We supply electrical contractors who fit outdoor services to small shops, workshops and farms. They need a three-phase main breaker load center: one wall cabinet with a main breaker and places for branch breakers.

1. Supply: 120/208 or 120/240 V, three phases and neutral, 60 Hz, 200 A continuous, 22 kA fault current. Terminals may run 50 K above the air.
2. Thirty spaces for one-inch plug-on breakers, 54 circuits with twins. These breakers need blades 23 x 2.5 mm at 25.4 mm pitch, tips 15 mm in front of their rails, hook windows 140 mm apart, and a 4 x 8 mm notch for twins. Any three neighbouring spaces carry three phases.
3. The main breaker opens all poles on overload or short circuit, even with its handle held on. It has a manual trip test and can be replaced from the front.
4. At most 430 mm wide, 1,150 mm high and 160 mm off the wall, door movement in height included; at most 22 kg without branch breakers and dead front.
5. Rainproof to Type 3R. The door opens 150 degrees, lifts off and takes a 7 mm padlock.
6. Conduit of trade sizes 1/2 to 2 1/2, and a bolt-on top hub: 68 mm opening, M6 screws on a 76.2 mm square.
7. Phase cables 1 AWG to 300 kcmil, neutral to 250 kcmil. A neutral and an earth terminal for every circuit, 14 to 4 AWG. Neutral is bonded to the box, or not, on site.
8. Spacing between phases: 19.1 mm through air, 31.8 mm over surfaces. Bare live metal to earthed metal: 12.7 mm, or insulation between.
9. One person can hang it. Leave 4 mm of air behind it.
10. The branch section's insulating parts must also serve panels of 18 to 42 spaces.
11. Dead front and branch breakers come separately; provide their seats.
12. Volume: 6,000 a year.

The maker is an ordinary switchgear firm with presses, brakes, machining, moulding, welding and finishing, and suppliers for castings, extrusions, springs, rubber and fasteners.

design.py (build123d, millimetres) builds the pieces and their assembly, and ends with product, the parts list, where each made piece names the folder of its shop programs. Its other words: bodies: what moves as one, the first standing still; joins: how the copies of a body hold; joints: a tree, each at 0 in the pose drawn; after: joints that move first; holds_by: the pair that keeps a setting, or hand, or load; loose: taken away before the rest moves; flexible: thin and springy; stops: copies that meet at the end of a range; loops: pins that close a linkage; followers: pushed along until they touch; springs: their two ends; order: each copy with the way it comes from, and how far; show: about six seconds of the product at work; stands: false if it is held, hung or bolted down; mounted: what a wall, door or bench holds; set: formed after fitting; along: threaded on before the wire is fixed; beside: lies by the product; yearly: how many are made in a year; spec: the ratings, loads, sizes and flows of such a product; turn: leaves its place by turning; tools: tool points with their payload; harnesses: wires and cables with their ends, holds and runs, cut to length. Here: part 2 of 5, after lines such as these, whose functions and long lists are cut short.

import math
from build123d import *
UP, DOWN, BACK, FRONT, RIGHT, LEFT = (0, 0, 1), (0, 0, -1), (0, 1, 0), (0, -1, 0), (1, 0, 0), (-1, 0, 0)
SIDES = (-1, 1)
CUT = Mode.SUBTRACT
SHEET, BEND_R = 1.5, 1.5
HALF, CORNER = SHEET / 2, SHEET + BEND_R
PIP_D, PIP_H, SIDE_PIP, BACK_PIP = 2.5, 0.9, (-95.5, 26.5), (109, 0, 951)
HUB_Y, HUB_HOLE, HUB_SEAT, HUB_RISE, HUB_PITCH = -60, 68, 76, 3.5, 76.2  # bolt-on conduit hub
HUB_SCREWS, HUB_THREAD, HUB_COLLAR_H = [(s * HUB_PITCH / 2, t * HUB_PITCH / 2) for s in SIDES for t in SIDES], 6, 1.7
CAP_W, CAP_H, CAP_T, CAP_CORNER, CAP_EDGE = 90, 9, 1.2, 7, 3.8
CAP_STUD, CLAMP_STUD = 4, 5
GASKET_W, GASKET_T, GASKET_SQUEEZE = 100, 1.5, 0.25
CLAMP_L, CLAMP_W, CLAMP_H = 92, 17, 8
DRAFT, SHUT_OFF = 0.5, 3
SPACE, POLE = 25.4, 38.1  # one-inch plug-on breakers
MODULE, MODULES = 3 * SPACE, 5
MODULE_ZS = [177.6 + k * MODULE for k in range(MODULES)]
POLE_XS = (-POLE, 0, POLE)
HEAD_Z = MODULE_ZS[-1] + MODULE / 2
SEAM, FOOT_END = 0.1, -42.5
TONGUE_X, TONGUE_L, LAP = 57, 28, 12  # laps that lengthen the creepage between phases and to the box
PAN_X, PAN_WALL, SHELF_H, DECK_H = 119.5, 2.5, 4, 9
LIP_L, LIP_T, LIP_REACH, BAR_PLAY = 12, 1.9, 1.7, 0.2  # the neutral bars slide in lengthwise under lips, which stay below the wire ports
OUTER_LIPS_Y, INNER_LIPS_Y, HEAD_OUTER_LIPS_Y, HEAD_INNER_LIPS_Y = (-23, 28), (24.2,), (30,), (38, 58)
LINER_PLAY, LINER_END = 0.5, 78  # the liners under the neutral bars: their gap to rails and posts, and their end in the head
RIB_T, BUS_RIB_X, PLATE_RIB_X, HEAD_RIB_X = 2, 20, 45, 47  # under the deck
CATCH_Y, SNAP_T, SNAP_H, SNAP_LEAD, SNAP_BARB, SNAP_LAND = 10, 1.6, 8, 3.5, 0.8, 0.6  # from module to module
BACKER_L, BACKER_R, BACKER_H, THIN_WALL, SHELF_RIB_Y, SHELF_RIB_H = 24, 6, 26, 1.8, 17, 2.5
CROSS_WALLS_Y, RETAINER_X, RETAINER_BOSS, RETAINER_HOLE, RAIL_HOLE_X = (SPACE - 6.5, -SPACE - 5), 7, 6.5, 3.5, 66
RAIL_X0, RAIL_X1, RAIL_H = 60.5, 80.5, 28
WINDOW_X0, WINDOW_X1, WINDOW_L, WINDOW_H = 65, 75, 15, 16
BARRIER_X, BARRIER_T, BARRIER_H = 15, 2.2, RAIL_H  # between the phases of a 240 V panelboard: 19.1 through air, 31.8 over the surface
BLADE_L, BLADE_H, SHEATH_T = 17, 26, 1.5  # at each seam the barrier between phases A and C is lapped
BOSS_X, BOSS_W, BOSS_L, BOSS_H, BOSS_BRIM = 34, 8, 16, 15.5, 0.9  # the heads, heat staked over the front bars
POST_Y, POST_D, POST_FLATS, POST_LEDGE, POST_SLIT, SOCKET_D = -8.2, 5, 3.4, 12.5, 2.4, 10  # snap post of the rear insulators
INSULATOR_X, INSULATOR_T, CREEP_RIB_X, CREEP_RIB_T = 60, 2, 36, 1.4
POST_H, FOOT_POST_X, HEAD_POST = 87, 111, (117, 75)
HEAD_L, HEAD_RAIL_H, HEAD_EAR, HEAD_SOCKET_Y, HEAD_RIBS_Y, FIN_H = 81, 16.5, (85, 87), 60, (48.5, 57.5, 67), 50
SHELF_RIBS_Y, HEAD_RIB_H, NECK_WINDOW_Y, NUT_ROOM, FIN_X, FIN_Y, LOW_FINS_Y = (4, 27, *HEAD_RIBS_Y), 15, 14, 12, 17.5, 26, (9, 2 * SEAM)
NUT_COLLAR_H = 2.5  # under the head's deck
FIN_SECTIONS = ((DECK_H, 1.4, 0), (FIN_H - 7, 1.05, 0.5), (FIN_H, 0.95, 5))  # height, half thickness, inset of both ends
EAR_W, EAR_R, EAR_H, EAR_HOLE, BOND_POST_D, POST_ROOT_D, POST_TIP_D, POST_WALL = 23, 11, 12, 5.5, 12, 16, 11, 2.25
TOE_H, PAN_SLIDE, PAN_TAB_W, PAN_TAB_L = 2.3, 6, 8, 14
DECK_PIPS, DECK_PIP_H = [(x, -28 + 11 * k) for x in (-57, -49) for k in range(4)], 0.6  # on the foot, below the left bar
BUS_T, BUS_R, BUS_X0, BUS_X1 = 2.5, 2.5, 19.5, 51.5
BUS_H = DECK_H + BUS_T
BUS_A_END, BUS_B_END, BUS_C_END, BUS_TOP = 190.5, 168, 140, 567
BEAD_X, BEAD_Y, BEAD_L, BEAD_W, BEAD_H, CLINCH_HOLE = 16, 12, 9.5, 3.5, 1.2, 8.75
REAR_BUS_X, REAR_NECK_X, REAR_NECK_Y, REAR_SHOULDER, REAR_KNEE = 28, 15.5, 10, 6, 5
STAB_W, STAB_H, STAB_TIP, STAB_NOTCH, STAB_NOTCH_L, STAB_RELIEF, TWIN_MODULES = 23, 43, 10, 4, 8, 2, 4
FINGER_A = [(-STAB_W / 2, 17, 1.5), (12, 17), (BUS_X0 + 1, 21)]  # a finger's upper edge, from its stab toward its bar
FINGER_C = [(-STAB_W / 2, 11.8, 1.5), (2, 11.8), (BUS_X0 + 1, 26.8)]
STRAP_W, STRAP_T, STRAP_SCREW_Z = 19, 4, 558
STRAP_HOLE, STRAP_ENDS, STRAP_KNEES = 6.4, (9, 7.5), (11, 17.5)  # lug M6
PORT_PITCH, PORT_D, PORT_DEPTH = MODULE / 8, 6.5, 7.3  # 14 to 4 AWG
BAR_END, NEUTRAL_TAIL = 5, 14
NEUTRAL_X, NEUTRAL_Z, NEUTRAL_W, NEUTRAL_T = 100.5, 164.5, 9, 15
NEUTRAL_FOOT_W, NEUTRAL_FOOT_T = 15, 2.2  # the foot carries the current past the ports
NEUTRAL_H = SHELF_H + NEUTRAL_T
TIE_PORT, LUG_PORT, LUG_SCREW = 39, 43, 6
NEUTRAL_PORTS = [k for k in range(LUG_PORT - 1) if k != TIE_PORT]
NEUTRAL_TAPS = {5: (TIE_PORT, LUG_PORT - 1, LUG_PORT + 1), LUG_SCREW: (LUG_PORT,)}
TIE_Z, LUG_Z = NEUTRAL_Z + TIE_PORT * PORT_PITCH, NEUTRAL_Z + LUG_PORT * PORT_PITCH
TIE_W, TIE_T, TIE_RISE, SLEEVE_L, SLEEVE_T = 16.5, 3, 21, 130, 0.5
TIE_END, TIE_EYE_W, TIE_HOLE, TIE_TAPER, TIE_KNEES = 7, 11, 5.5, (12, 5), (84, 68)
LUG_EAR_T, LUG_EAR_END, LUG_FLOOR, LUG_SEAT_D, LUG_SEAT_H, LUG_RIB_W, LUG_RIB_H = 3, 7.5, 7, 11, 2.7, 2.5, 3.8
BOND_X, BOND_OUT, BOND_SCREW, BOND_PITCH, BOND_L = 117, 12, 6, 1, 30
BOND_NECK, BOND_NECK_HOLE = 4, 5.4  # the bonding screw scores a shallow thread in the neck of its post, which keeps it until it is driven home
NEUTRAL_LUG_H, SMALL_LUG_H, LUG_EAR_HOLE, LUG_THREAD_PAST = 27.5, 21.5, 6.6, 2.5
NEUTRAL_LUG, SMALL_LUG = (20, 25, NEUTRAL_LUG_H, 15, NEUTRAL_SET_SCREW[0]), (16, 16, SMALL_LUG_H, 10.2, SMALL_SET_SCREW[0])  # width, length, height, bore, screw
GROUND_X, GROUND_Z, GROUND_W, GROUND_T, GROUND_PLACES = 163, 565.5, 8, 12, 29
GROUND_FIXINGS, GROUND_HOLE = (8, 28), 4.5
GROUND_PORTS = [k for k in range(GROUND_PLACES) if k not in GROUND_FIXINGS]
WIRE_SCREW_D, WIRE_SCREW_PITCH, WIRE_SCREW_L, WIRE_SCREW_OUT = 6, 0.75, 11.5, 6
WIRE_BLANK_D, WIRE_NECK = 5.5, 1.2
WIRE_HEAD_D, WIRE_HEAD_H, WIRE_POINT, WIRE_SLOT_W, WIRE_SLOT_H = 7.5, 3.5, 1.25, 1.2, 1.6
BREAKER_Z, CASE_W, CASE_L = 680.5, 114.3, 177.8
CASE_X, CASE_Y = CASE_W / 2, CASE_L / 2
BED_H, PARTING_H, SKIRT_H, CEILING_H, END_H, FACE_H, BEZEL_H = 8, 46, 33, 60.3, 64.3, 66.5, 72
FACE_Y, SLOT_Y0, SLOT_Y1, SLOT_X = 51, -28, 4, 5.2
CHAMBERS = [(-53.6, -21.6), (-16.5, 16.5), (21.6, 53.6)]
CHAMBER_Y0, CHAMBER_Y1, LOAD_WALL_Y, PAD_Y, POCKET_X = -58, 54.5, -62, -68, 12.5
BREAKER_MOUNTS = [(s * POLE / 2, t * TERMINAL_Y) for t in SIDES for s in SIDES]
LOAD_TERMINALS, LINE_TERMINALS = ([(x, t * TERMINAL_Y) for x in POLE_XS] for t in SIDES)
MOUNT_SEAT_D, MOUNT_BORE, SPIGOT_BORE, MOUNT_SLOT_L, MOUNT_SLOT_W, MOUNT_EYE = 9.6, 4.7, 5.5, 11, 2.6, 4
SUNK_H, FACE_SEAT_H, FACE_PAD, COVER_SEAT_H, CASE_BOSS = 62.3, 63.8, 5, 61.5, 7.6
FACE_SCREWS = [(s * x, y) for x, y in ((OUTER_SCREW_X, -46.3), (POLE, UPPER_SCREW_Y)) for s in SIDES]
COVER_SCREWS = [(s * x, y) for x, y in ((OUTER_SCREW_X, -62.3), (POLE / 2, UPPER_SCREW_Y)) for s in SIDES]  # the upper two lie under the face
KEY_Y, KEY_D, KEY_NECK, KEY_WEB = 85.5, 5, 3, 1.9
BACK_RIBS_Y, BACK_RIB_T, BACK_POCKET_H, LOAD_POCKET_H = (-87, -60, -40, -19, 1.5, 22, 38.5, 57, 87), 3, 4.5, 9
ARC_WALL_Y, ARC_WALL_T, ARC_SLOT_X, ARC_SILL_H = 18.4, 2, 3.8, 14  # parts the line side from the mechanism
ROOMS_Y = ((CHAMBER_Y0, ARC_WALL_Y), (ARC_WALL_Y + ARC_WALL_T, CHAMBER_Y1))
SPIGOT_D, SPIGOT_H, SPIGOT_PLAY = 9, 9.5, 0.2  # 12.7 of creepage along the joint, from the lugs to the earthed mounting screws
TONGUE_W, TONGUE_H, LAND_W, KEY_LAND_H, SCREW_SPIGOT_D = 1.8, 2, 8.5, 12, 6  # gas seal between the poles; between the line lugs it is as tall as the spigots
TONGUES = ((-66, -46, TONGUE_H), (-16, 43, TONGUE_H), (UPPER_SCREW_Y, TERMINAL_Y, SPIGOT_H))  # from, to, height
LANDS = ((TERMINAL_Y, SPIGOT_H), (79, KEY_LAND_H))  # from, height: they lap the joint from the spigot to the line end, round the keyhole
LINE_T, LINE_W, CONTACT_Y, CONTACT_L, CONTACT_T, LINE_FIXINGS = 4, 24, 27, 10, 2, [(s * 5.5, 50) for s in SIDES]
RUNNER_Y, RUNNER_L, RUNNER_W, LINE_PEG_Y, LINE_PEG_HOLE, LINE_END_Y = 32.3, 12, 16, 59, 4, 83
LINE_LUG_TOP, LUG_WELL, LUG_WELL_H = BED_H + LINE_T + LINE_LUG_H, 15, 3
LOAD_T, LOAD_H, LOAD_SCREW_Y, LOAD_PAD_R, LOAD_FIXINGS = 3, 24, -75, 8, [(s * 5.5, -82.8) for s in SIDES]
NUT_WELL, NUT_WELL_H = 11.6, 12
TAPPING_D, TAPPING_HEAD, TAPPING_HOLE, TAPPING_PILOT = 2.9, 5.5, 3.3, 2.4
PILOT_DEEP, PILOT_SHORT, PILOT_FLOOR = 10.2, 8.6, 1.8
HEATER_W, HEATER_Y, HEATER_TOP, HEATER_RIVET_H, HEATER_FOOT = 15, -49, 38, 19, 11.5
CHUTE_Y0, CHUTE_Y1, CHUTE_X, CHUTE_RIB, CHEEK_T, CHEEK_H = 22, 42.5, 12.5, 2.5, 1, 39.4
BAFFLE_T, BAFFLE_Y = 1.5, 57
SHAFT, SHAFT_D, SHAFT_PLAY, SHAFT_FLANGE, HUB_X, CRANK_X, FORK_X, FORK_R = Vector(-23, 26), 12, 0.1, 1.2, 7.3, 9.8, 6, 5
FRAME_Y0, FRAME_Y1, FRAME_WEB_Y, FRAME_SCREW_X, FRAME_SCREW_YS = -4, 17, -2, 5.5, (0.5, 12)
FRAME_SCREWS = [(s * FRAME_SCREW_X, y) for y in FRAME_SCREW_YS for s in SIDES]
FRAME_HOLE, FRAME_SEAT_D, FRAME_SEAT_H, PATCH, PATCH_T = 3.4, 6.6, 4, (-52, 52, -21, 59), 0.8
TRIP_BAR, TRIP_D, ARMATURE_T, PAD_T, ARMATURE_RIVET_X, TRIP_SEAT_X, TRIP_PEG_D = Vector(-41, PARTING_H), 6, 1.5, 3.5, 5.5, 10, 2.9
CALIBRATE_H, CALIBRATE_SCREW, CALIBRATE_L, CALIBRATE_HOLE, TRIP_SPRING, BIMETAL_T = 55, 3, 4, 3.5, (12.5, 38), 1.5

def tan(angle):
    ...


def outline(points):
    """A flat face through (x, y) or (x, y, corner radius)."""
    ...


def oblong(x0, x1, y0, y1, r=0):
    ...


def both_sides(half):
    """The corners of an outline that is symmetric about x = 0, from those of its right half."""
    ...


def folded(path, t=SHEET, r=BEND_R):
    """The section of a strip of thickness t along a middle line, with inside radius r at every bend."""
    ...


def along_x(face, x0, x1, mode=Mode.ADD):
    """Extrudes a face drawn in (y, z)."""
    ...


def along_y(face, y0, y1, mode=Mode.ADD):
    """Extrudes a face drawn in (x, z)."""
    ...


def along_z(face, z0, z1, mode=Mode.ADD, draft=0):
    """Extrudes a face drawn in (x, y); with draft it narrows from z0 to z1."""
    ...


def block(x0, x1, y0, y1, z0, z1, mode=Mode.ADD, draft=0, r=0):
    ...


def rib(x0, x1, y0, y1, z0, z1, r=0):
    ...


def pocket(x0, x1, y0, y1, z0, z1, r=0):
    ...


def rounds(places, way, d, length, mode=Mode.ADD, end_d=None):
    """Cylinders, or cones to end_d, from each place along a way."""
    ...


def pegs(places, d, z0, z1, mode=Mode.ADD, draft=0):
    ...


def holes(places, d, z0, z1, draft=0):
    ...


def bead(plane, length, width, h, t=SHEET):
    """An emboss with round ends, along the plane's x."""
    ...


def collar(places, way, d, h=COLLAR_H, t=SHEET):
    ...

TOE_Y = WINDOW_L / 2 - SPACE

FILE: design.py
def closure_pan():
    """A shallow drawn pan, crown down."""
    with BuildPart() as pan:
        block(-CAP_W / 2, CAP_W / 2, -CAP_W / 2, CAP_W / 2, 0, CAP_H, r=CAP_CORNER)
        fillet(pan.edges().group_by(Axis.Z)[0], CAP_EDGE)
        offset(amount=-CAP_T, openings=pan.faces().sort_by(Axis.Z)[-1])
    return pan.part


def make_closure_cap():
    """Flush studs keep its crown tight: four enter the hub's screw holes, one takes the clamp."""
    with BuildPart() as cap:
        add(closure_pan())
        holes([(0, 0)], CLAMP_STUD, 0, CAP_T)
        holes(HUB_SCREWS, CAP_STUD, 0, CAP_T)
    return cap.part


def make_closure_gasket():
    with BuildPart() as gasket:
        block(-GASKET_W / 2, GASKET_W / 2, -GASKET_W / 2, GASKET_W / 2, 0, GASKET_T, r=1)
        holes([(0, 0)], HUB_HOLE, 0, GASKET_T)
        holes(HUB_SCREWS, HUB_THREAD + SHEET, 0, GASKET_T)  # for the hood's collars
    return gasket.part


def make_closure_clamp():
    with BuildPart() as clamp:
        along_x(folded(both_sides([(CLAMP_W / 2 - HALF, 0), (CLAMP_W / 2 - HALF, CLAMP_H - HALF)])), -CLAMP_L / 2, CLAMP_L / 2)
        collar([(0, 0, CLAMP_H - SHEET)], UP, CLAMP_STUD)
    return clamp.part


# ---------------------------------------------------------------- neutral and ground
def along_bar(places):
    return [(0, k * PORT_PITCH) for k in places]


def wire_ports(ports, width, top):
    """Cross holes for the wires, each with a tapped hole from the front."""
    rounds([(-width / 2, k * PORT_PITCH, top - PORT_DEPTH) for k in ports], RIGHT, PORT_D, width, CUT)
    holes(along_bar(ports), WIRE_SCREW_D, top, top - PORT_DEPTH)


def make_ground_bar():
    with BuildPart() as bar:
        block(-GROUND_W / 2, GROUND_W / 2, -BAR_END, (GROUND_PLACES - 1) * PORT_PITCH + BAR_END, 0, GROUND_T)
        wire_ports(GROUND_PORTS, GROUND_W, GROUND_T)
        holes(along_bar(GROUND_FIXINGS), GROUND_HOLE, 0, GROUND_T)
    return bar.part


def neutral_section():
    return outline(both_sides([(NEUTRAL_FOOT_W / 2, 0, 0.4), (NEUTRAL_FOOT_W / 2, NEUTRAL_FOOT_T, 0.2), (NEUTRAL_W / 2, NEUTRAL_FOOT_T, 0.4), (NEUTRAL_W / 2, NEUTRAL_T, 0.5)]))


def make_neutral_bar():
    with BuildPart() as bar:
        along_y(neutral_section(), -BAR_END, LUG_PORT * PORT_PITCH + NEUTRAL_TAIL)
        wire_ports(NEUTRAL_PORTS, NEUTRAL_W, NEUTRAL_T)
        for thread, places in NEUTRAL_TAPS.items():
            holes(along_bar(places), thread, 0, NEUTRAL_T)
    return bar.part


def wire_screw_section(shank_d=WIRE_SCREW_D):
    tip, cone = WIRE_SCREW_D / 2 - WIRE_POINT, WIRE_POINT - (WIRE_SCREW_D - shank_d) / 2
    return outline([(0, -WIRE_SCREW_L), (tip, -WIRE_SCREW_L), (shank_d / 2, cone - WIRE_SCREW_L), (shank_d / 2, -WIRE_NECK),
                    (WIRE_BLANK_D / 2, 0.2 - WIRE_NECK), (WIRE_BLANK_D / 2, 0, 0.3), (WIRE_HEAD_D / 2, 0, 0.3), (WIRE_HEAD_D / 2, WIRE_HEAD_H, 1.2), (0, WIRE_HEAD_H)])


def make_wire_screw():
    with BuildPart() as screw:
        revolve(Plane.XZ * wire_screw_section(), Axis.Z)
        with Locations((0, 0, WIRE_HEAD_H)):
            Box(WIRE_HEAD_D, WIRE_SLOT_W, 2 * WIRE_SLOT_H, mode=CUT)
    return screw.part


def lug_section(width, height):
    """A block with an ear toward +x for the bonding screw. Two ribs astride the neutral bar keep it from turning"""
    tip, key = BOND_X - NEUTRAL_X + LUG_EAR_END, NEUTRAL_W / 2 + 0.2
    underside = both_sides([(key, 0), (key, -LUG_RIB_H, 0.4), (key + LUG_RIB_W, -LUG_RIB_H, 0.4), (key + LUG_RIB_W, 0, 0.3)])
    return outline([*underside[4:], *underside[:4], (tip, 0, 0.4), (tip, LUG_EAR_T, 0.5), (width / 2, LUG_EAR_T, 0.5), (width / 2, height, 1), (-width / 2, height, 1), (-width / 2, 0, 0.4)])


def eared_lug(width, length, height, bore, screw):
    with BuildPart() as lug:
        along_y(lug_section(width, height), -length / 2, length / 2)
        rounds([(0, -length / 2, LUG_FLOOR + bore / 2)], BACK, bore, length, CUT)
        holes([(0, 0)], screw, height, LUG_FLOOR + bore / 2 - LUG_THREAD_PAST)
        holes([(BOND_X - NEUTRAL_X, 0)], LUG_EAR_HOLE, 0, LUG_EAR_T)
        holes([(0, 0)], LUG_SEAT_D, height, LUG_SEAT_H)  # the fixing screw lies under the cable
        holes([(0, 0)], STRAP_HOLE, 0, LUG_SEAT_H)
    return lug.part


def make_neutral_lug():
    return eared_lug(*NEUTRAL_LUG)


def make_small_lug():
    return eared_lug(*SMALL_LUG)


def make_tie_bar():
    foot, crown = TIE_T / 2, TIE_RISE + TIE_T / 2
    end, eye, (wide, narrow) = NEUTRAL_X + TIE_END, TIE_EYE_W / 2, (NEUTRAL_X - back for back in TIE_TAPER)
    plan = both_sides([(wide, -TIE_W / 2), (narrow, -eye), (end, -eye, 5), (end, eye, 5), (narrow, eye), (wide, TIE_W / 2)])
    with BuildPart() as tie:
        along_y(folded(both_sides([(end, foot), *zip(TIE_KNEES, (foot, crown))]), TIE_T, TIE_T), -TIE_W / 2, TIE_W / 2)
        along_z(outline(plan), 0, TIE_RISE + TIE_T, Mode.INTERSECT)
        holes([(s * NEUTRAL_X, 0) for s in SIDES], TIE_HOLE, 0, TIE_T)
    return tie.part


def make_tie_sleeve():
    with BuildPart() as sleeve:
        along_x(oblong(-TIE_W / 2 - SLEEVE_T, TIE_W / 2 + SLEEVE_T, -SLEEVE_T, TIE_T + SLEEVE_T, SLEEVE_T), -SLEEVE_L / 2, SLEEVE_L / 2)
        block(-SLEEVE_L / 2, SLEEVE_L / 2, -TIE_W / 2, TIE_W / 2, 0, TIE_T, CUT)
    return sleeve.part


# ---------------------------------------------------------------- bus
def stab(y, height, notched):
    """A blade for plug-on breakers at y, bent up from the metal above it. Twin breakers need the notch."""
    half = STAB_W / 2
    along_x(folded([(y + BUS_T + BUS_R + 1, BUS_T / 2), (y, BUS_T / 2), (y, height - STAB_TIP)], BUS_T, BUS_R), -half, half)
    notch = [(STAB_NOTCH / 2, height, 1), (STAB_NOTCH / 2, height - STAB_NOTCH_L, 1.5)] if notched else []
    along_y(outline(both_sides([(half, height - STAB_TIP), (half, height, 3), *notch])), y - BUS_T / 2, y + BUS_T / 2)


def bus_beads(side):
    """Where slanting beads stiffen the fingers' roots."""
    return [(side * BEAD_X, middle - side * SPACE + BEAD_Y, 0) for middle in MODULE_ZS]


def front_bus(side, end, finger):
    """A bar on one side, with a finger and a stab in every module. Its back lies on z = 0."""
    root, half_w, half_l = BUS_T / 2 + BUS_R + 1, BOSS_W / 2 - BOSS_BRIM + BAR_PLAY, BOSS_L / 2 - BOSS_BRIM + BAR_PLAY
    with BuildPart() as bus:
        block(side * BUS_X0, side * BUS_X1, end, BUS_TOP, 0, BUS_T, r=1.5)
        for k, middle in enumerate(MODULE_ZS):
            y = middle - side * SPACE
            along_z(outline([(side * x, y + dy, *r) for x, dy, *r in [(BUS_X0 + 1, root), (-STAB_W / 2, root), *finger]]), 0, BUS_T)
            stab(y, STAB_H - DECK_H, k < TWIN_MODULES)
            block(side * BOSS_X - half_w, side * BOSS_X + half_w, y - half_l, y + half_l, 0, BUS_T, CUT, r=1.3)
        for place in bus_beads(side):
            bead(Plane(place, (1, side, 0), UP), BEAD_L, BEAD_W, BEAD_H, BUS_T)
        holes([(side * POLE, STRAP_SCREW_Z)], CLINCH_HOLE, 0, BUS_T)
    return bus.part


def make_bus_a():
    return front_bus(-1, BUS_A_END, FINGER_A)


def make_bus_c():
    return front_bus(1, BUS_C_END, FINGER_C)


def make_bus_b():
    """The rear bar. Its stabs are lanced from its middle, and its head is joggled up level with the front bars"""
    rise, neck, height = DECK_H - INSULATOR_T, HEAD_Z + REAR_NECK_Y, STAB_H - INSULATOR_T
    knee, half = neck + REAR_KNEE, BUS_T / 2
    with BuildPart() as bus:
        along_z(outline(both_sides([(REAR_BUS_X, BUS_B_END, 2), (REAR_BUS_X, neck - REAR_SHOULDER, 2), (REAR_NECK_X, neck)])), 0, BUS_T)
        along_x(folded([(neck, half), (knee, half), (knee + rise, rise + half), (BUS_TOP, rise + half)], BUS_T, BUS_R), -REAR_NECK_X, REAR_NECK_X)
        for k, y in enumerate(MODULE_ZS):
            block(-STAB_W / 2 - STAB_RELIEF, STAB_W / 2 + STAB_RELIEF, y - height + 1, y + BUS_T + BUS_R + 1, 0, BUS_T, CUT)
            stab(y, height, k < TWIN_MODULES)
        holes([(0, STRAP_SCREW_Z)], CLINCH_HOLE, rise, rise + BUS_T)
    return bus.part


def make_main_strap():
    """From the bus screw at the origin to the breaker's load terminal."""
    rise, reach = LOAD_H - BUS_H, BREAKER_Z + LOAD_SCREW_Y - STRAP_SCREW_Z
    low, high = STRAP_T / 2, rise + STRAP_T / 2
    with BuildPart() as strap:
        along_x(folded([(-STRAP_ENDS[0], low), *zip(STRAP_KNEES, (low, high)), (reach + STRAP_ENDS[1], high)], STRAP_T, STRAP_T), -STRAP_W / 2, STRAP_W / 2)
        holes([(0, 0), (0, reach)], STRAP_HOLE, 0, rise + STRAP_T)
    return strap.part


# ---------------------------------------------------------------- base pan
def bar_lip(x, way, y):
    """A lip beside the edge of a neutral bar's foot at x. It reaches over the foot along `way`, above a window for the mould."""
    at = lambda d: x + way * (d - BAR_PLAY)
    top = NEUTRAL_CATCH + LIP_T
    side = [(at(0), SHELF_H), (at(0), NEUTRAL_CATCH), (at(LIP_REACH), NEUTRAL_CATCH), (at(LIP_REACH - 0.2), top, 0.5), (at(0.3 - LIP_T), top, 1), (at(-LIP_T), SHELF_H)]
    block(at(0), at(LIP_REACH + 0.3), y - LIP_L / 2, y + LIP_L / 2, UNDER_SHELF, SHELF_H, CUT)
    with BuildPart(mode=Mode.PRIVATE) as lip:
        along_y(outline(side), y - LIP_L / 2, y + LIP_L / 2)
        block(x - 5, x + 5, y - LIP_L / 2, y + LIP_L / 2, SHELF_H, top + 1, Mode.INTERSECT, SHUT_OFF)
    add(lip.part)


def bar_stops(y, way):
    """Ribs across the ends of the neutral bars, which lie at y."""
    for s in SIDES:
        rib(s * NEUTRAL_X0, s * NEUTRAL_X1, y + way * BAR_PLAY, y + way * (BAR_PLAY + PAN_WALL), SHELF_H, NEUTRAL_CATCH)


def bus_boss(x, y, staked):
    """A hollow boss through a front bar. As moulded it is straight, and taller by the plastic of its brim."""
    head, shank, bore = (Pos(x, y) * oblong(inset - BOSS_W / 2, BOSS_W / 2 - inset, inset - BOSS_L / 2, BOSS_L / 2 - inset, r)
                         for inset, r in ((0, 1.2), (BOSS_BRIM, 1.1), (BOSS_BRIM + THIN_WALL, 0)))
    top = BOSS_H if staked else BUS_H + (BOSS_H - BUS_H) * (head.area - bore.area) / (shank.area - bore.area)
    along_z(shank, DECK_H, top, draft=DRAFT)
    if staked:
        along_z(head, BUS_H, top, draft=DRAFT)
    along_z(bore, DECK_H, top, CUT, -DRAFT)


NEUTRAL_CATCH = SHELF_H + NEUTRAL_FOOT_T + BAR_PLAY
NEUTRAL_X0, NEUTRAL_X1 = NEUTRAL_X - NEUTRAL_FOOT_W / 2, NEUTRAL_X + NEUTRAL_FOOT_W / 2
MODULE_LIPS, FOOT_LIPS, HEAD_LIPS = (
    [lip for s in SIDES for lip in (*((s * NEUTRAL_X1, -s, y) for y in outer), *((s * NEUTRAL_X0, s, y) for y in inner))]
    for outer, inner in ((OUTER_LIPS_Y, INNER_LIPS_Y), (OUTER_LIPS_Y[1:], INNER_LIPS_Y), (HEAD_OUTER_LIPS_Y, HEAD_INNER_LIPS_Y)))
WINDOWS = [(s * (WINDOW_X0 + WINDOW_X1) / 2, k * SPACE) for s in SIDES for k in (-1, 0, 1)]
WINDOW_W, UNDER_DECK, UNDER_SHELF, UNDER_RAIL = WINDOW_X1 - WINDOW_X0, DECK_H - PAN_WALL, SHELF_H - PAN_WALL, RAIL_H - PAN_WALL


def pan_section(y0, y1, deck_end=None, rail_h=RAIL_H, closed=False):
    """Bus deck, two hollow hook rails and two shelves for the neutral bars, which rest on liners."""
    lean = rail_h * tan(2 * DRAFT)
    side = [(RAIL_X0 + 0.2, 0), (RAIL_X0, UNDER_DECK), (RAIL_X0 + lean, rail_h, 1), (RAIL_X1 - lean, rail_h, 1), (RAIL_X1, SHELF_H), (PAN_X - 0.1, SHELF_H),
            (PAN_X, UNDER_SHELF), (RAIL_X1 + 0.1, UNDER_SHELF), (RAIL_X1, 0)]
    block(-RAIL_X0 - 1, RAIL_X0 + 1, y0, deck_end or y1, UNDER_DECK, DECK_H)
    for s in SIDES:
        along_y(outline([(s * x, *rest) for x, *rest in side]), y0, y1)
        block(s * (RAIL_X0 + PAN_WALL), s * (RAIL_X1 - PAN_WALL), y0 + PAN_WALL if closed else y0 - 2, y1 - 1.5, 0, rail_h - PAN_WALL, CUT, 2 * DRAFT, 1)
    block(-PAN_X - 5, PAN_X + 5, y0, y1, 0, rail_h + 1, Mode.INTERSECT, DRAFT)


def deck_ribs(y0, y1):
    """Under the deck, two ribs bear on the rear bar and two on the insulator"""
    for s in SIDES:
        rib(s * BUS_RIB_X, s * (BUS_RIB_X + RIB_T), y0, y1, UNDER_DECK, INSULATOR_T + BUS_T)
        rib(s * PLATE_RIB_X, s * (PLATE_RIB_X + RIB_T), y0, y1, UNDER_DECK, INSULATOR_T)


def pan_socket(y, blade_end, rail_h=RAIL_H):
    """The lower end of a module: a tongue under its neighbour's deck, a blade in its barrier, and ribs for its snap arms"""
    block(-TONGUE_X, TONGUE_X, y - TONGUE_L, y + PAN_WALL, INSULATOR_T + BUS_T, UNDER_DECK, r=1)
    rib(BARRIER_X - BARRIER_T / 2, BARRIER_X + BARRIER_T / 2, y - BLADE_L, blade_end, UNDER_DECK, BLADE_H)
    for s in SIDES:
        rib(s * (RAIL_X1 - PAN_WALL - 1.7), s * (RAIL_X1 - 1), y + CATCH_Y, y + CATCH_Y + RIB_T, rail_h - 1, 0)


def pan_plug(y):
    """The upper end of a module: two snap arms"""
    x, catch = RAIL_X1 - PAN_WALL - 1.8, y + 2 * SEAM + CATCH_Y + RIB_T
    arm = [(x - SNAP_T, y - 1), (x, y - 1), (x, catch), (x + SNAP_BARB, catch), (x + SNAP_BARB, catch + SNAP_LAND), (x - 0.4, catch + SNAP_LEAD), (x - SNAP_T, catch + SNAP_LEAD)]
    for s in SIDES:
        along_z(outline([(s * u, v) for u, v in arm]), 0, SNAP_H, draft=DRAFT)


def pan_spaces(y0, y1, staked, toed=False):
    """Three rows of spaces: hook windows, barriers between the phases, bosses and lips for the bars."""
    edge, slot, half = BARRIER_T / 2, BARRIER_T / 2 + BAR_PLAY, WINDOW_L / 2
    for x, y in WINDOWS:
        x0, x1 = x - WINDOW_W / 2, x + WINDOW_W / 2
        if toed and y < 0:  # a toe slides under the box's tab
            block(x0, x1, TOE_Y - PAN_SLIDE - 0.5, TOE_Y + 3, UNDER_RAIL, 0, draft=SHUT_OFF)
        else:  # a stirrup stops the breaker's heel
            block(x0, x1, y - half - 1.8, y + half + 1.8, UNDER_RAIL, WINDOW_H - 2, draft=SHUT_OFF)
        floor = TOE_H if toed and y < 0 else WINDOW_H
        along_x(Pos(y, 0) * outline(both_sides([(half - 0.3, floor, 0.3), (half, RAIL_H)])), x0, x1, CUT)
    for lip in FOOT_LIPS if toed else MODULE_LIPS:
        bar_lip(*lip)
    for s in SIDES:
        holes([(s * RAIL_HOLE_X, t * SPACE / 2) for t in SIDES], RETAINER_HOLE, UNDER_RAIL, RAIL_H)
        # A D-shaped wall backs the neutral bar
        for root, inset, z0, z1, mode in ((RAIL_X1 - 1, 0, SHELF_H, BACKER_H, Mode.ADD), (RAIL_X1, THIN_WALL, BACKER_H, SHELF_H, CUT)):
            x, y, r = NEUTRAL_X0 - BAR_PLAY - inset, BACKER_L / 2 - inset, BACKER_R - inset
            along_z(outline([(s * root, -y), (s * x, -y, r), (s * x, y, r), (s * root, y)]), z0, z1, mode, DRAFT)
        block(s * (NEUTRAL_X1 + BAR_PLAY), s * (PAN_X - 0.1), SHELF_RIB_Y, SHELF_RIB_Y + RIB_T, SHELF_H, SHELF_H + SHELF_RIB_H)
        bus_boss(s * BOSS_X, -s * SPACE, staked)
    deck_ribs(y0 + 1, y1 - TONGUE_L - 0.5)
    above, below = CROSS_WALLS_Y
    loft([Pos(0, 0, z) * folded([(BARRIER_X, above), (BARRIER_X, -1), (4, POST_Y - 1.5)], BARRIER_T - 2 * lean, 7 + lean).face()
          for z, lean in ((DECK_H, 0), (BARRIER_H, 0.15))], ruled=True)
    rib(-BARRIER_X - edge, -BARRIER_X + edge, below - edge, above + edge, DECK_H, BARRIER_H)
    rib(BARRIER_X - slot - SHEATH_T, BARRIER_X + slot + SHEATH_T, above - edge, y1 - SEAM, DECK_H, BARRIER_H)
    pocket(BARRIER_X - slot, BARRIER_X + slot, y1 - BLADE_L, y1 + 1, UNDER_DECK, BLADE_H + BAR_PLAY)
    rib(-BARRIER_X, -3, POST_Y - edge, POST_Y + edge, DECK_H, BARRIER_H)
    for y in CROSS_WALLS_Y:
        rib(-BARRIER_X, BARRIER_X, y - edge, y + edge, DECK_H, BARRIER_H)
    seats = [(s * RETAINER_X, y) for s in SIDES for y in CROSS_WALLS_Y]  # for the screws of a breaker retainer
    pegs(seats, RETAINER_BOSS, DECK_H, BARRIER_H, draft=DRAFT)
    holes(seats, RETAINER_HOLE, BARRIER_H, DECK_H, DRAFT)
    post_socket(POST_Y, BARRIER_H)
    block(-STAB_W / 2 - 0.3, STAB_W / 2 + 0.3, -BUS_T / 2 - 0.4, BUS_T / 2 + 0.3, UNDER_DECK, DECK_H, CUT)


def post_socket(y, top, x=0):
    """Takes the barbed post of a rear insulator."""
    pegs([(x, y)], SOCKET_D, DECK_H, top, draft=DRAFT)
    holes([(x, y)], POST_D + 2, top, POST_LEDGE, DRAFT)
    holes([(x, y)], POST_D + 0.3, UNDER_DECK, POST_LEDGE, DRAFT)


def make_pan_module(staked=True):
    y0, y1 = SEAM - MODULE / 2, MODULE / 2 - SEAM
    with BuildPart() as pan:
        pan_section(y0, y1)
        pan_spaces(y0, y1, staked)
        pan_socket(y0, CROSS_WALLS_Y[1] + BARRIER_T / 2)
        pan_plug(y1)
    return pan.part


def make_pan_foot(staked=True):
    y1 = MODULE / 2 - SEAM
    with BuildPart() as pan:
        pan_section(FOOT_END, y1, closed=True)
        pan_spaces(FOOT_END, y1, staked, toed=True)
        rib(BARRIER_X - BARRIER_T / 2, BARRIER_X + BARRIER_T / 2, FOOT_END + SEAM, CROSS_WALLS_Y[1] + BARRIER_T / 2, DECK_H, BARRIER_H)
        bar_stops(NEUTRAL_Z - BAR_END - MODULE_ZS[0], -1)
        pegs(DECK_PIPS, PIP_D, DECK_H, DECK_H + DECK_PIP_H, draft=30)
        pan_plug(y1)
        for root, crest in ((UNDER_DECK, 0), (DECK_H, BUS_H)):
            rib(-RAIL_X0 - 1, RAIL_X0 + 1, FOOT_END + 2 * SEAM, FOOT_END + PAN_WALL, root, crest)
        for s in SIDES:
            # A ribbed post carries the dead front
            x, y = s * FOOT_POST_X, FOOT_END + 1.6
            loft([Pos(x - s * 2.2, y, SHELF_H) * oblong(-10.5, 10.5, -1.5, 2).face(), Pos(x, y, POST_H) * oblong(-4, 4, -0.7, 1.2).face()])
            loft([Pos(x, y, SHELF_H) * oblong(-1.5, 1.5, 0, 5.5).face(), Pos(x, y, POST_H - 8) * oblong(-0.8, 0.8, 0, 4.5).face()])
    return pan.part


def make_pan_head():
    """Its lower end lies at y = 0."""
    end, nut, lug = BREAKER_Z - CASE_Y - HEAD_Z - 0.5, STRAP_SCREW_Z - HEAD_Z, LUG_Z - HEAD_Z
    with BuildPart() as pan:
        pan_section(SEAM, HEAD_L, end, HEAD_RAIL_H)
        pan_socket(SEAM, LOW_FINS_Y[1] + BARRIER_T, HEAD_RAIL_H)
        rib(BARRIER_X, FIN_X, LOW_FINS_Y[1], LOW_FINS_Y[1] + BARRIER_T, DECK_H, BARRIER_H)
        rib(-FIN_X, FIN_X, LOW_FINS_Y[0], LOW_FINS_Y[0] + BARRIER_T, DECK_H, BARRIER_H)  # parts the top finger of bus A from the neck of bus B
        rib(-RAIL_X0 - 1, RAIL_X0 + 1, end - RIB_T, end, UNDER_DECK, 0)
        block(-REAR_NECK_X - 0.3, REAR_NECK_X + 0.3, NECK_WINDOW_Y, BUS_TOP - HEAD_Z + 0.5, UNDER_DECK, DECK_H, CUT)
        bar_stops(lug + NEUTRAL_TAIL, 1)
        for lip in HEAD_LIPS:
            bar_lip(*lip)
        # Collars round the nuts of the front bars lengthen the creepage to the rear bar
        nuts = [(s * POLE, nut) for s in SIDES]
        pegs(nuts, NUT_ROOM + 2 * THIN_WALL, UNDER_DECK, UNDER_DECK - NUT_COLLAR_H, draft=DRAFT)
        holes(nuts, NUT_ROOM, UNDER_DECK - NUT_COLLAR_H, DECK_H)
        for s, low_fin in zip(SIDES, LOW_FINS_Y):
            # Fins part the straps, and run on as low walls on both faces of the deck
            x = s * FIN_X
            rib(x - BARRIER_T / 2, x + BARRIER_T / 2, low_fin, FIN_Y + 2, DECK_H, BARRIER_H)
            rib(x - RIB_T / 2, x + RIB_T / 2, NECK_WINDOW_Y - RIB_T, end - 1, UNDER_DECK, INSULATOR_T)
            rib(s * HEAD_RIB_X, s * (HEAD_RIB_X + RIB_T), 1, end - 1, UNDER_DECK, INSULATOR_T)
            loft([Pos(x, 0, z) * oblong(-t, t, FIN_Y + inset, end - inset).face() for z, t, inset in FIN_SECTIONS], ruled=True)
            for y in HEAD_RIBS_Y:
                rib(s * (POLE + STRAP_W / 2 + 1), s * (RAIL_X0 + 1), y - THIN_WALL / 2, y + THIN_WALL / 2, DECK_H, HEAD_RIB_H)
            for y in SHELF_RIBS_Y:
                rib(s * (RAIL_X1 - 1), s * (NEUTRAL_X0 - BAR_PLAY), y - THIN_WALL / 2, y + THIN_WALL / 2, SHELF_H, HEAD_RIB_H)
            # Beside the lug, where the liner is cut back, a rib without a window backs the neutral bar
            x, y = NEUTRAL_X1 + BAR_PLAY, HEAD_INNER_LIPS_Y[-1]
            rib(s * x, s * (x + LIP_T), y - LIP_L / 2, y + LIP_L / 2, SHELF_H, NEUTRAL_CATCH + LIP_T)
            post_socket(HEAD_SOCKET_Y, POST_LEDGE + 3.5, s * POLE)
            # Ear for the fixing screw, with a raised rim
            x, y = s * HEAD_EAR[0], HEAD_EAR[1]
            for root, inset, z0, z1, mode in ((HEAD_L - 2, 0, 0, EAR_H, Mode.ADD), (HEAD_L + 0.5, PAN_WALL, EAR_H, SHELF_H, CUT)):
                half, r = EAR_W / 2 - inset, EAR_R - inset
                along_z(Pos(x, 0) * outline(both_sides([(half, root), (half, y + r, r)])), z0, z1, mode, DRAFT)
            holes([(x, y)], EAR_HOLE, 0, SHELF_H)
            # Hollow posts: for the bonding screw, and for the dead front
            pegs([(s * BOND_X, lug)], BOND_POST_D, 0, NEUTRAL_H, draft=DRAFT)
            holes([(s * BOND_X, lug)], BOND_SCREW + 1, 0, NEUTRAL_H - BOND_NECK, DRAFT)
            holes([(s * BOND_X, lug)], BOND_NECK_HOLE, NEUTRAL_H - BOND_NECK, NEUTRAL_H)
            x, y = s * HEAD_POST[0], HEAD_POST[1]
            rib(s * (HEAD_EAR[0] + 10), x, HEAD_L - PAN_WALL, HEAD_L - SEAM, SHELF_H, HEAD_RAIL_H)
            post = outline([(0, 0), (POST_ROOT_D / 2, 0), (POST_ROOT_D / 2, UNDER_SHELF), (POST_TIP_D / 2, POST_H, PAN_WALL), (0, POST_H)])
            revolve(Plane((x, y, 0), (s, 0, 0), (0, -s, 0)) * post, Axis((x, y, 0), UP))
            rounds([(x, y, 0)], UP, POST_ROOT_D - 2 * POST_WALL, POST_H - PAN_WALL, CUT, POST_TIP_D - 2 * POST_WALL)
    return pan.part


REAR_POSTS, HEAD_POSTS = [(0, POST_Y)], [(s * POLE, HEAD_SOCKET_Y) for s in SIDES]


def insulator(y0, y1, posts, lapped):
    """A plate between the bus and the back wall, with stepped ends, creepage ribs and barbed posts"""
    with BuildPart() as plate:
        block(-INSULATOR_X, INSULATOR_X, y0, y1, 0, INSULATOR_T)
        block(-INSULATOR_X, INSULATOR_X, y0, y0 + LAP, 0, INSULATOR_T / 2, CUT)
        if lapped:
            block(-INSULATOR_X, INSULATOR_X, y1, y1 + LAP, 0, INSULATOR_T / 2)
            for s in SIDES:
                rib(s * CREEP_RIB_X, s * (CREEP_RIB_X + CREEP_RIB_T), y0, y1, INSULATOR_T, INSULATOR_T + BUS_T - 0.2)
        pegs(posts, POST_D, INSULATOR_T, POST_LEDGE + 0.1)
        pegs(posts, POST_D + 1, POST_LEDGE + 0.1, POST_LEDGE + 0.6)
        rounds([(x, y, POST_LEDGE + 0.6) for x, y in posts], UP, POST_D + 1, 2.5, end_d=POST_D - 0.6)
        for x, y in posts:
            block(x - POST_SLIT / 2, x + POST_SLIT / 2, y - POST_D, y + POST_D, INSULATOR_T, POST_LEDGE + 4, CUT)
            for s in SIDES:  # flats let the closed prongs through the socket
                block(x - POST_D, x + POST_D, y + s * POST_FLATS / 2, y + s * POST_D, INSULATOR_T, POST_LEDGE + 4, CUT)
    return plate.part


def make_rear_insulator():
    return insulator(SEAM - MODULE / 2, MODULE / 2 - SEAM, REAR_POSTS, True)


def make_head_insulator():
    return insulator(SEAM, BREAKER_Z - CASE_Y - HEAD_Z - 3, HEAD_POSTS, False)

def make_neutral_liner():
    """It lies under a shelf's seams and mould windows, keeps the neutral 12.7 from the box, and is cut back at the head's posts"""
    x0, x1 = RAIL_X1 + LINER_PLAY, HEAD_POST[0] - POST_ROOT_D / 2 - LINER_PLAY
    foot, step, end = MODULE_ZS[0] + FOOT_END, LUG_Z - BOND_POST_D / 2 - LINER_PLAY, HEAD_Z + LINER_END
    with BuildPart() as liner:
        along_z(outline([(x0, foot, 1), (PAN_X, foot, 1), (PAN_X, step, 1), (x1, step, 1), (x1, end, 1), (x0, end, 1)]), 0, UNDER_SHELF)
    return liner.part


# ---------------------------------------------------------------- main breaker: case
def skirt(play=0):
    """Where the cover's sides reach down into the base."""
    return outline([(-32 - play, PARTING_H), (-13 - play, SKIRT_H - play), (29 + play, SKIRT_H - play), (42 + play, PARTING_H)])


def key_slots(z0, z1):
    """Keyholes in both ends, for shields and phase barriers. They run right through, and lengthen the creepage between the terminals."""
    for s in SIDES:
        for t in SIDES:
            holes([(s * POLE / 2, t * KEY_Y)], KEY_D, z0, z1, DRAFT)
            pocket(s * POLE / 2 - KEY_NECK / 2, s * POLE / 2 + KEY_NECK / 2, t * KEY_Y, t * (CASE_Y + 1), z0, z1)


def case_body(end):
    """The case's outside, drafted from the joint to a height."""
    with BuildPart() as body:
        rib(-CASE_X, CASE_X, -CASE_Y, CASE_Y, PARTING_H, end, 1.5)
    return body.part


def baffle_groove(x, end):
    pocket(x - POCKET_X - 2, x + POCKET_X + 2, BAFFLE_Y - 0.4, BAFFLE_Y + BAFFLE_T + 0.4, PARTING_H, end)


def make_breaker_base():
    line_fixings = [(x + dx, y) for x in POLE_XS for dx, y in LINE_FIXINGS]
    with BuildPart() as base:
        add(case_body(0))
        # The back is cored out between ribs, but for the mechanism's seat
        with BuildSketch():
            for y0, y1 in zip(BACK_RIBS_Y, BACK_RIBS_Y[1:]):
                with Locations(*[(x, (y0 + y1) / 2) for x in POLE_XS if x or y1 < FRAME_Y0 or y0 > FRAME_Y1]):
                    RectangleRounded(2 * POCKET_X + 4, y1 - y0 - BACK_RIB_T, 2.5)
        extrude(amount=BACK_POCKET_H, taper=SHUT_OFF, mode=CUT)
        pegs(line_fixings, CASE_BOSS, BACK_POCKET_H, 0, draft=SHUT_OFF)
        pegs(LINE_TERMINALS, LUG_WELL + 2 * LUG_WELL_H, BACK_POCKET_H, 0, draft=SHUT_OFF)
        for s in SIDES:
            for y0, y1, h in TONGUES:
                rib(s * (POLE - TONGUE_W) / 2, s * (POLE + TONGUE_W) / 2, y0, y1, PARTING_H, PARTING_H + h)
            for y, h in LANDS:
                rib(s * (POLE - LAND_W) / 2, s * (POLE + LAND_W) / 2, y, CASE_Y, PARTING_H, PARTING_H + h)
            along_x(skirt(0.1), s * (CHAMBERS[2][1] - 1), s * (CASE_X + 1), CUT)
        for (x0, x1), x in zip(CHAMBERS, POLE_XS):
            for y0, y1 in ROOMS_Y:
                pocket(x0, x1, y0, y1, PARTING_H, BED_H, 1)
            pocket(x - ARC_SLOT_X, x + ARC_SLOT_X, ARC_WALL_Y - 1, CHUTE_Y0, PARTING_H, ARC_SILL_H)
            block(x - POCKET_X, x + POCKET_X, BACK_RIBS_Y[0] + BACK_RIB_T, BACK_RIBS_Y[1] - BACK_RIB_T, BACK_POCKET_H, LOAD_POCKET_H, CUT, SHUT_OFF, 2)
            pocket(x - POCKET_X, x + POCKET_X, CHAMBER_Y1 - 2, CASE_Y + 1, PARTING_H, BED_H)
            baffle_groove(x, BED_H + LINE_T)
            pocket(x - POCKET_X, x + POCKET_X, -CASE_Y - 1, PAD_Y + 1, PARTING_H, LOAD_H - LOAD_T)
            pocket(x - HEATER_W / 2 - 0.5, x + HEATER_W / 2 + 0.5, PAD_Y - 1, CHAMBER_Y0 + 2, PARTING_H, LOAD_H - LOAD_T)
            # Ribs place the arc chute
            for edge, s in ((x0, -1), (x1, 1)):
                for y in (CHUTE_Y0 - CHUTE_RIB - SEAM, CHUTE_Y1 + SEAM):
                    rib(x + s * (CHUTE_X - 0.2), edge + s, y, y + CHUTE_RIB, BED_H, SKIRT_H - 0.1)
        # Seat of the trip spring
        x, h = TRIP_SPRING
        rib(x - 4.2, CHAMBERS[1][1] + 1, CHAMBER_Y0 - 1, CHAMBER_Y0 + 3, BED_H, h + 3)
        block(x - 2.1, x + 2.1, CHAMBER_Y0, CHAMBER_Y0 + 5, h - 2, PARTING_H, CUT, -DRAFT)
        pegs([(x, LINE_PEG_Y) for x in POLE_XS], LINE_PEG_HOLE - 0.2, BED_H, BED_H + 2.5)
        pegs(COVER_SCREWS[2:], CASE_BOSS + 1, BED_H, PARTING_H, draft=DRAFT)
        pegs(COVER_SCREWS[2:], SCREW_SPIGOT_D, PARTING_H, PARTING_H + SPIGOT_H, draft=DRAFT)
        holes(COVER_SCREWS[2:], TAPPING_HOLE, PARTING_H + SPIGOT_H, PARTING_H, DRAFT)
        holes(COVER_SCREWS, TAPPING_PILOT, PARTING_H, PARTING_H - PILOT_DEEP)
        pegs(BREAKER_MOUNTS, SPIGOT_D, PARTING_H, PARTING_H + SPIGOT_H, draft=DRAFT)
        holes(BREAKER_MOUNTS, SPIGOT_BORE, PARTING_H + SPIGOT_H, 0, DRAFT)
        holes(line_fixings, TAPPING_PILOT, BED_H, PILOT_FLOOR)
        holes(LINE_TERMINALS, LUG_WELL, BED_H, LUG_WELL_H, DRAFT)
        holes(FRAME_SCREWS, FRAME_HOLE, 0, BED_H)
        holes(FRAME_SCREWS, FRAME_SEAT_D, 0, FRAME_SEAT_H, DRAFT)
        block(*PATCH, 0, PATCH_T, CUT, r=3)
        holes([(x, LOAD_SCREW_Y) for x in POLE_XS], NUT_WELL, LOAD_H - LOAD_T, NUT_WELL_H, DRAFT)
        holes([(x + dx, y) for x in POLE_XS for dx, y in LOAD_FIXINGS], TAPPING_PILOT, LOAD_H - LOAD_T, LOAD_H - PILOT_DEEP)
        key_slots(PARTING_H + KEY_LAND_H, 0)
        # Bearings of the crossbar and the trip bar in the partitions
        r = SHAFT_D / 2 + SHAFT_PLAY
        along_x(outline([(SHAFT.X - r - 0.2, PARTING_H), (SHAFT.X - r, SHAFT.Y), (SHAFT.X + r, SHAFT.Y), (SHAFT.X + r + 0.2, PARTING_H)]), -POLE, POLE, CUT)
        rounds([(-POLE, SHAFT.X, SHAFT.Y)], RIGHT, 2 * r, 2 * POLE, CUT)
        rounds([(-POLE, TRIP_BAR.X, TRIP_BAR.Y)], RIGHT, TRIP_D + 0.3, 2 * POLE, CUT)
    return base.part


def face_pads(play=0):
    """The face's screws pass through pads that are let into the cover. Each is (x0, x1, y0, y1)."""
    half = FACE_PAD + play
    return [(s * (x - half), s * end, t * (abs(y) - half), t * (FACE_Y + play))
            for (x, y), end, t in zip(FACE_SCREWS[1::2], (CASE_X - 0.2 + 5 * play, POLE + half), SIDES) for s in SIDES]
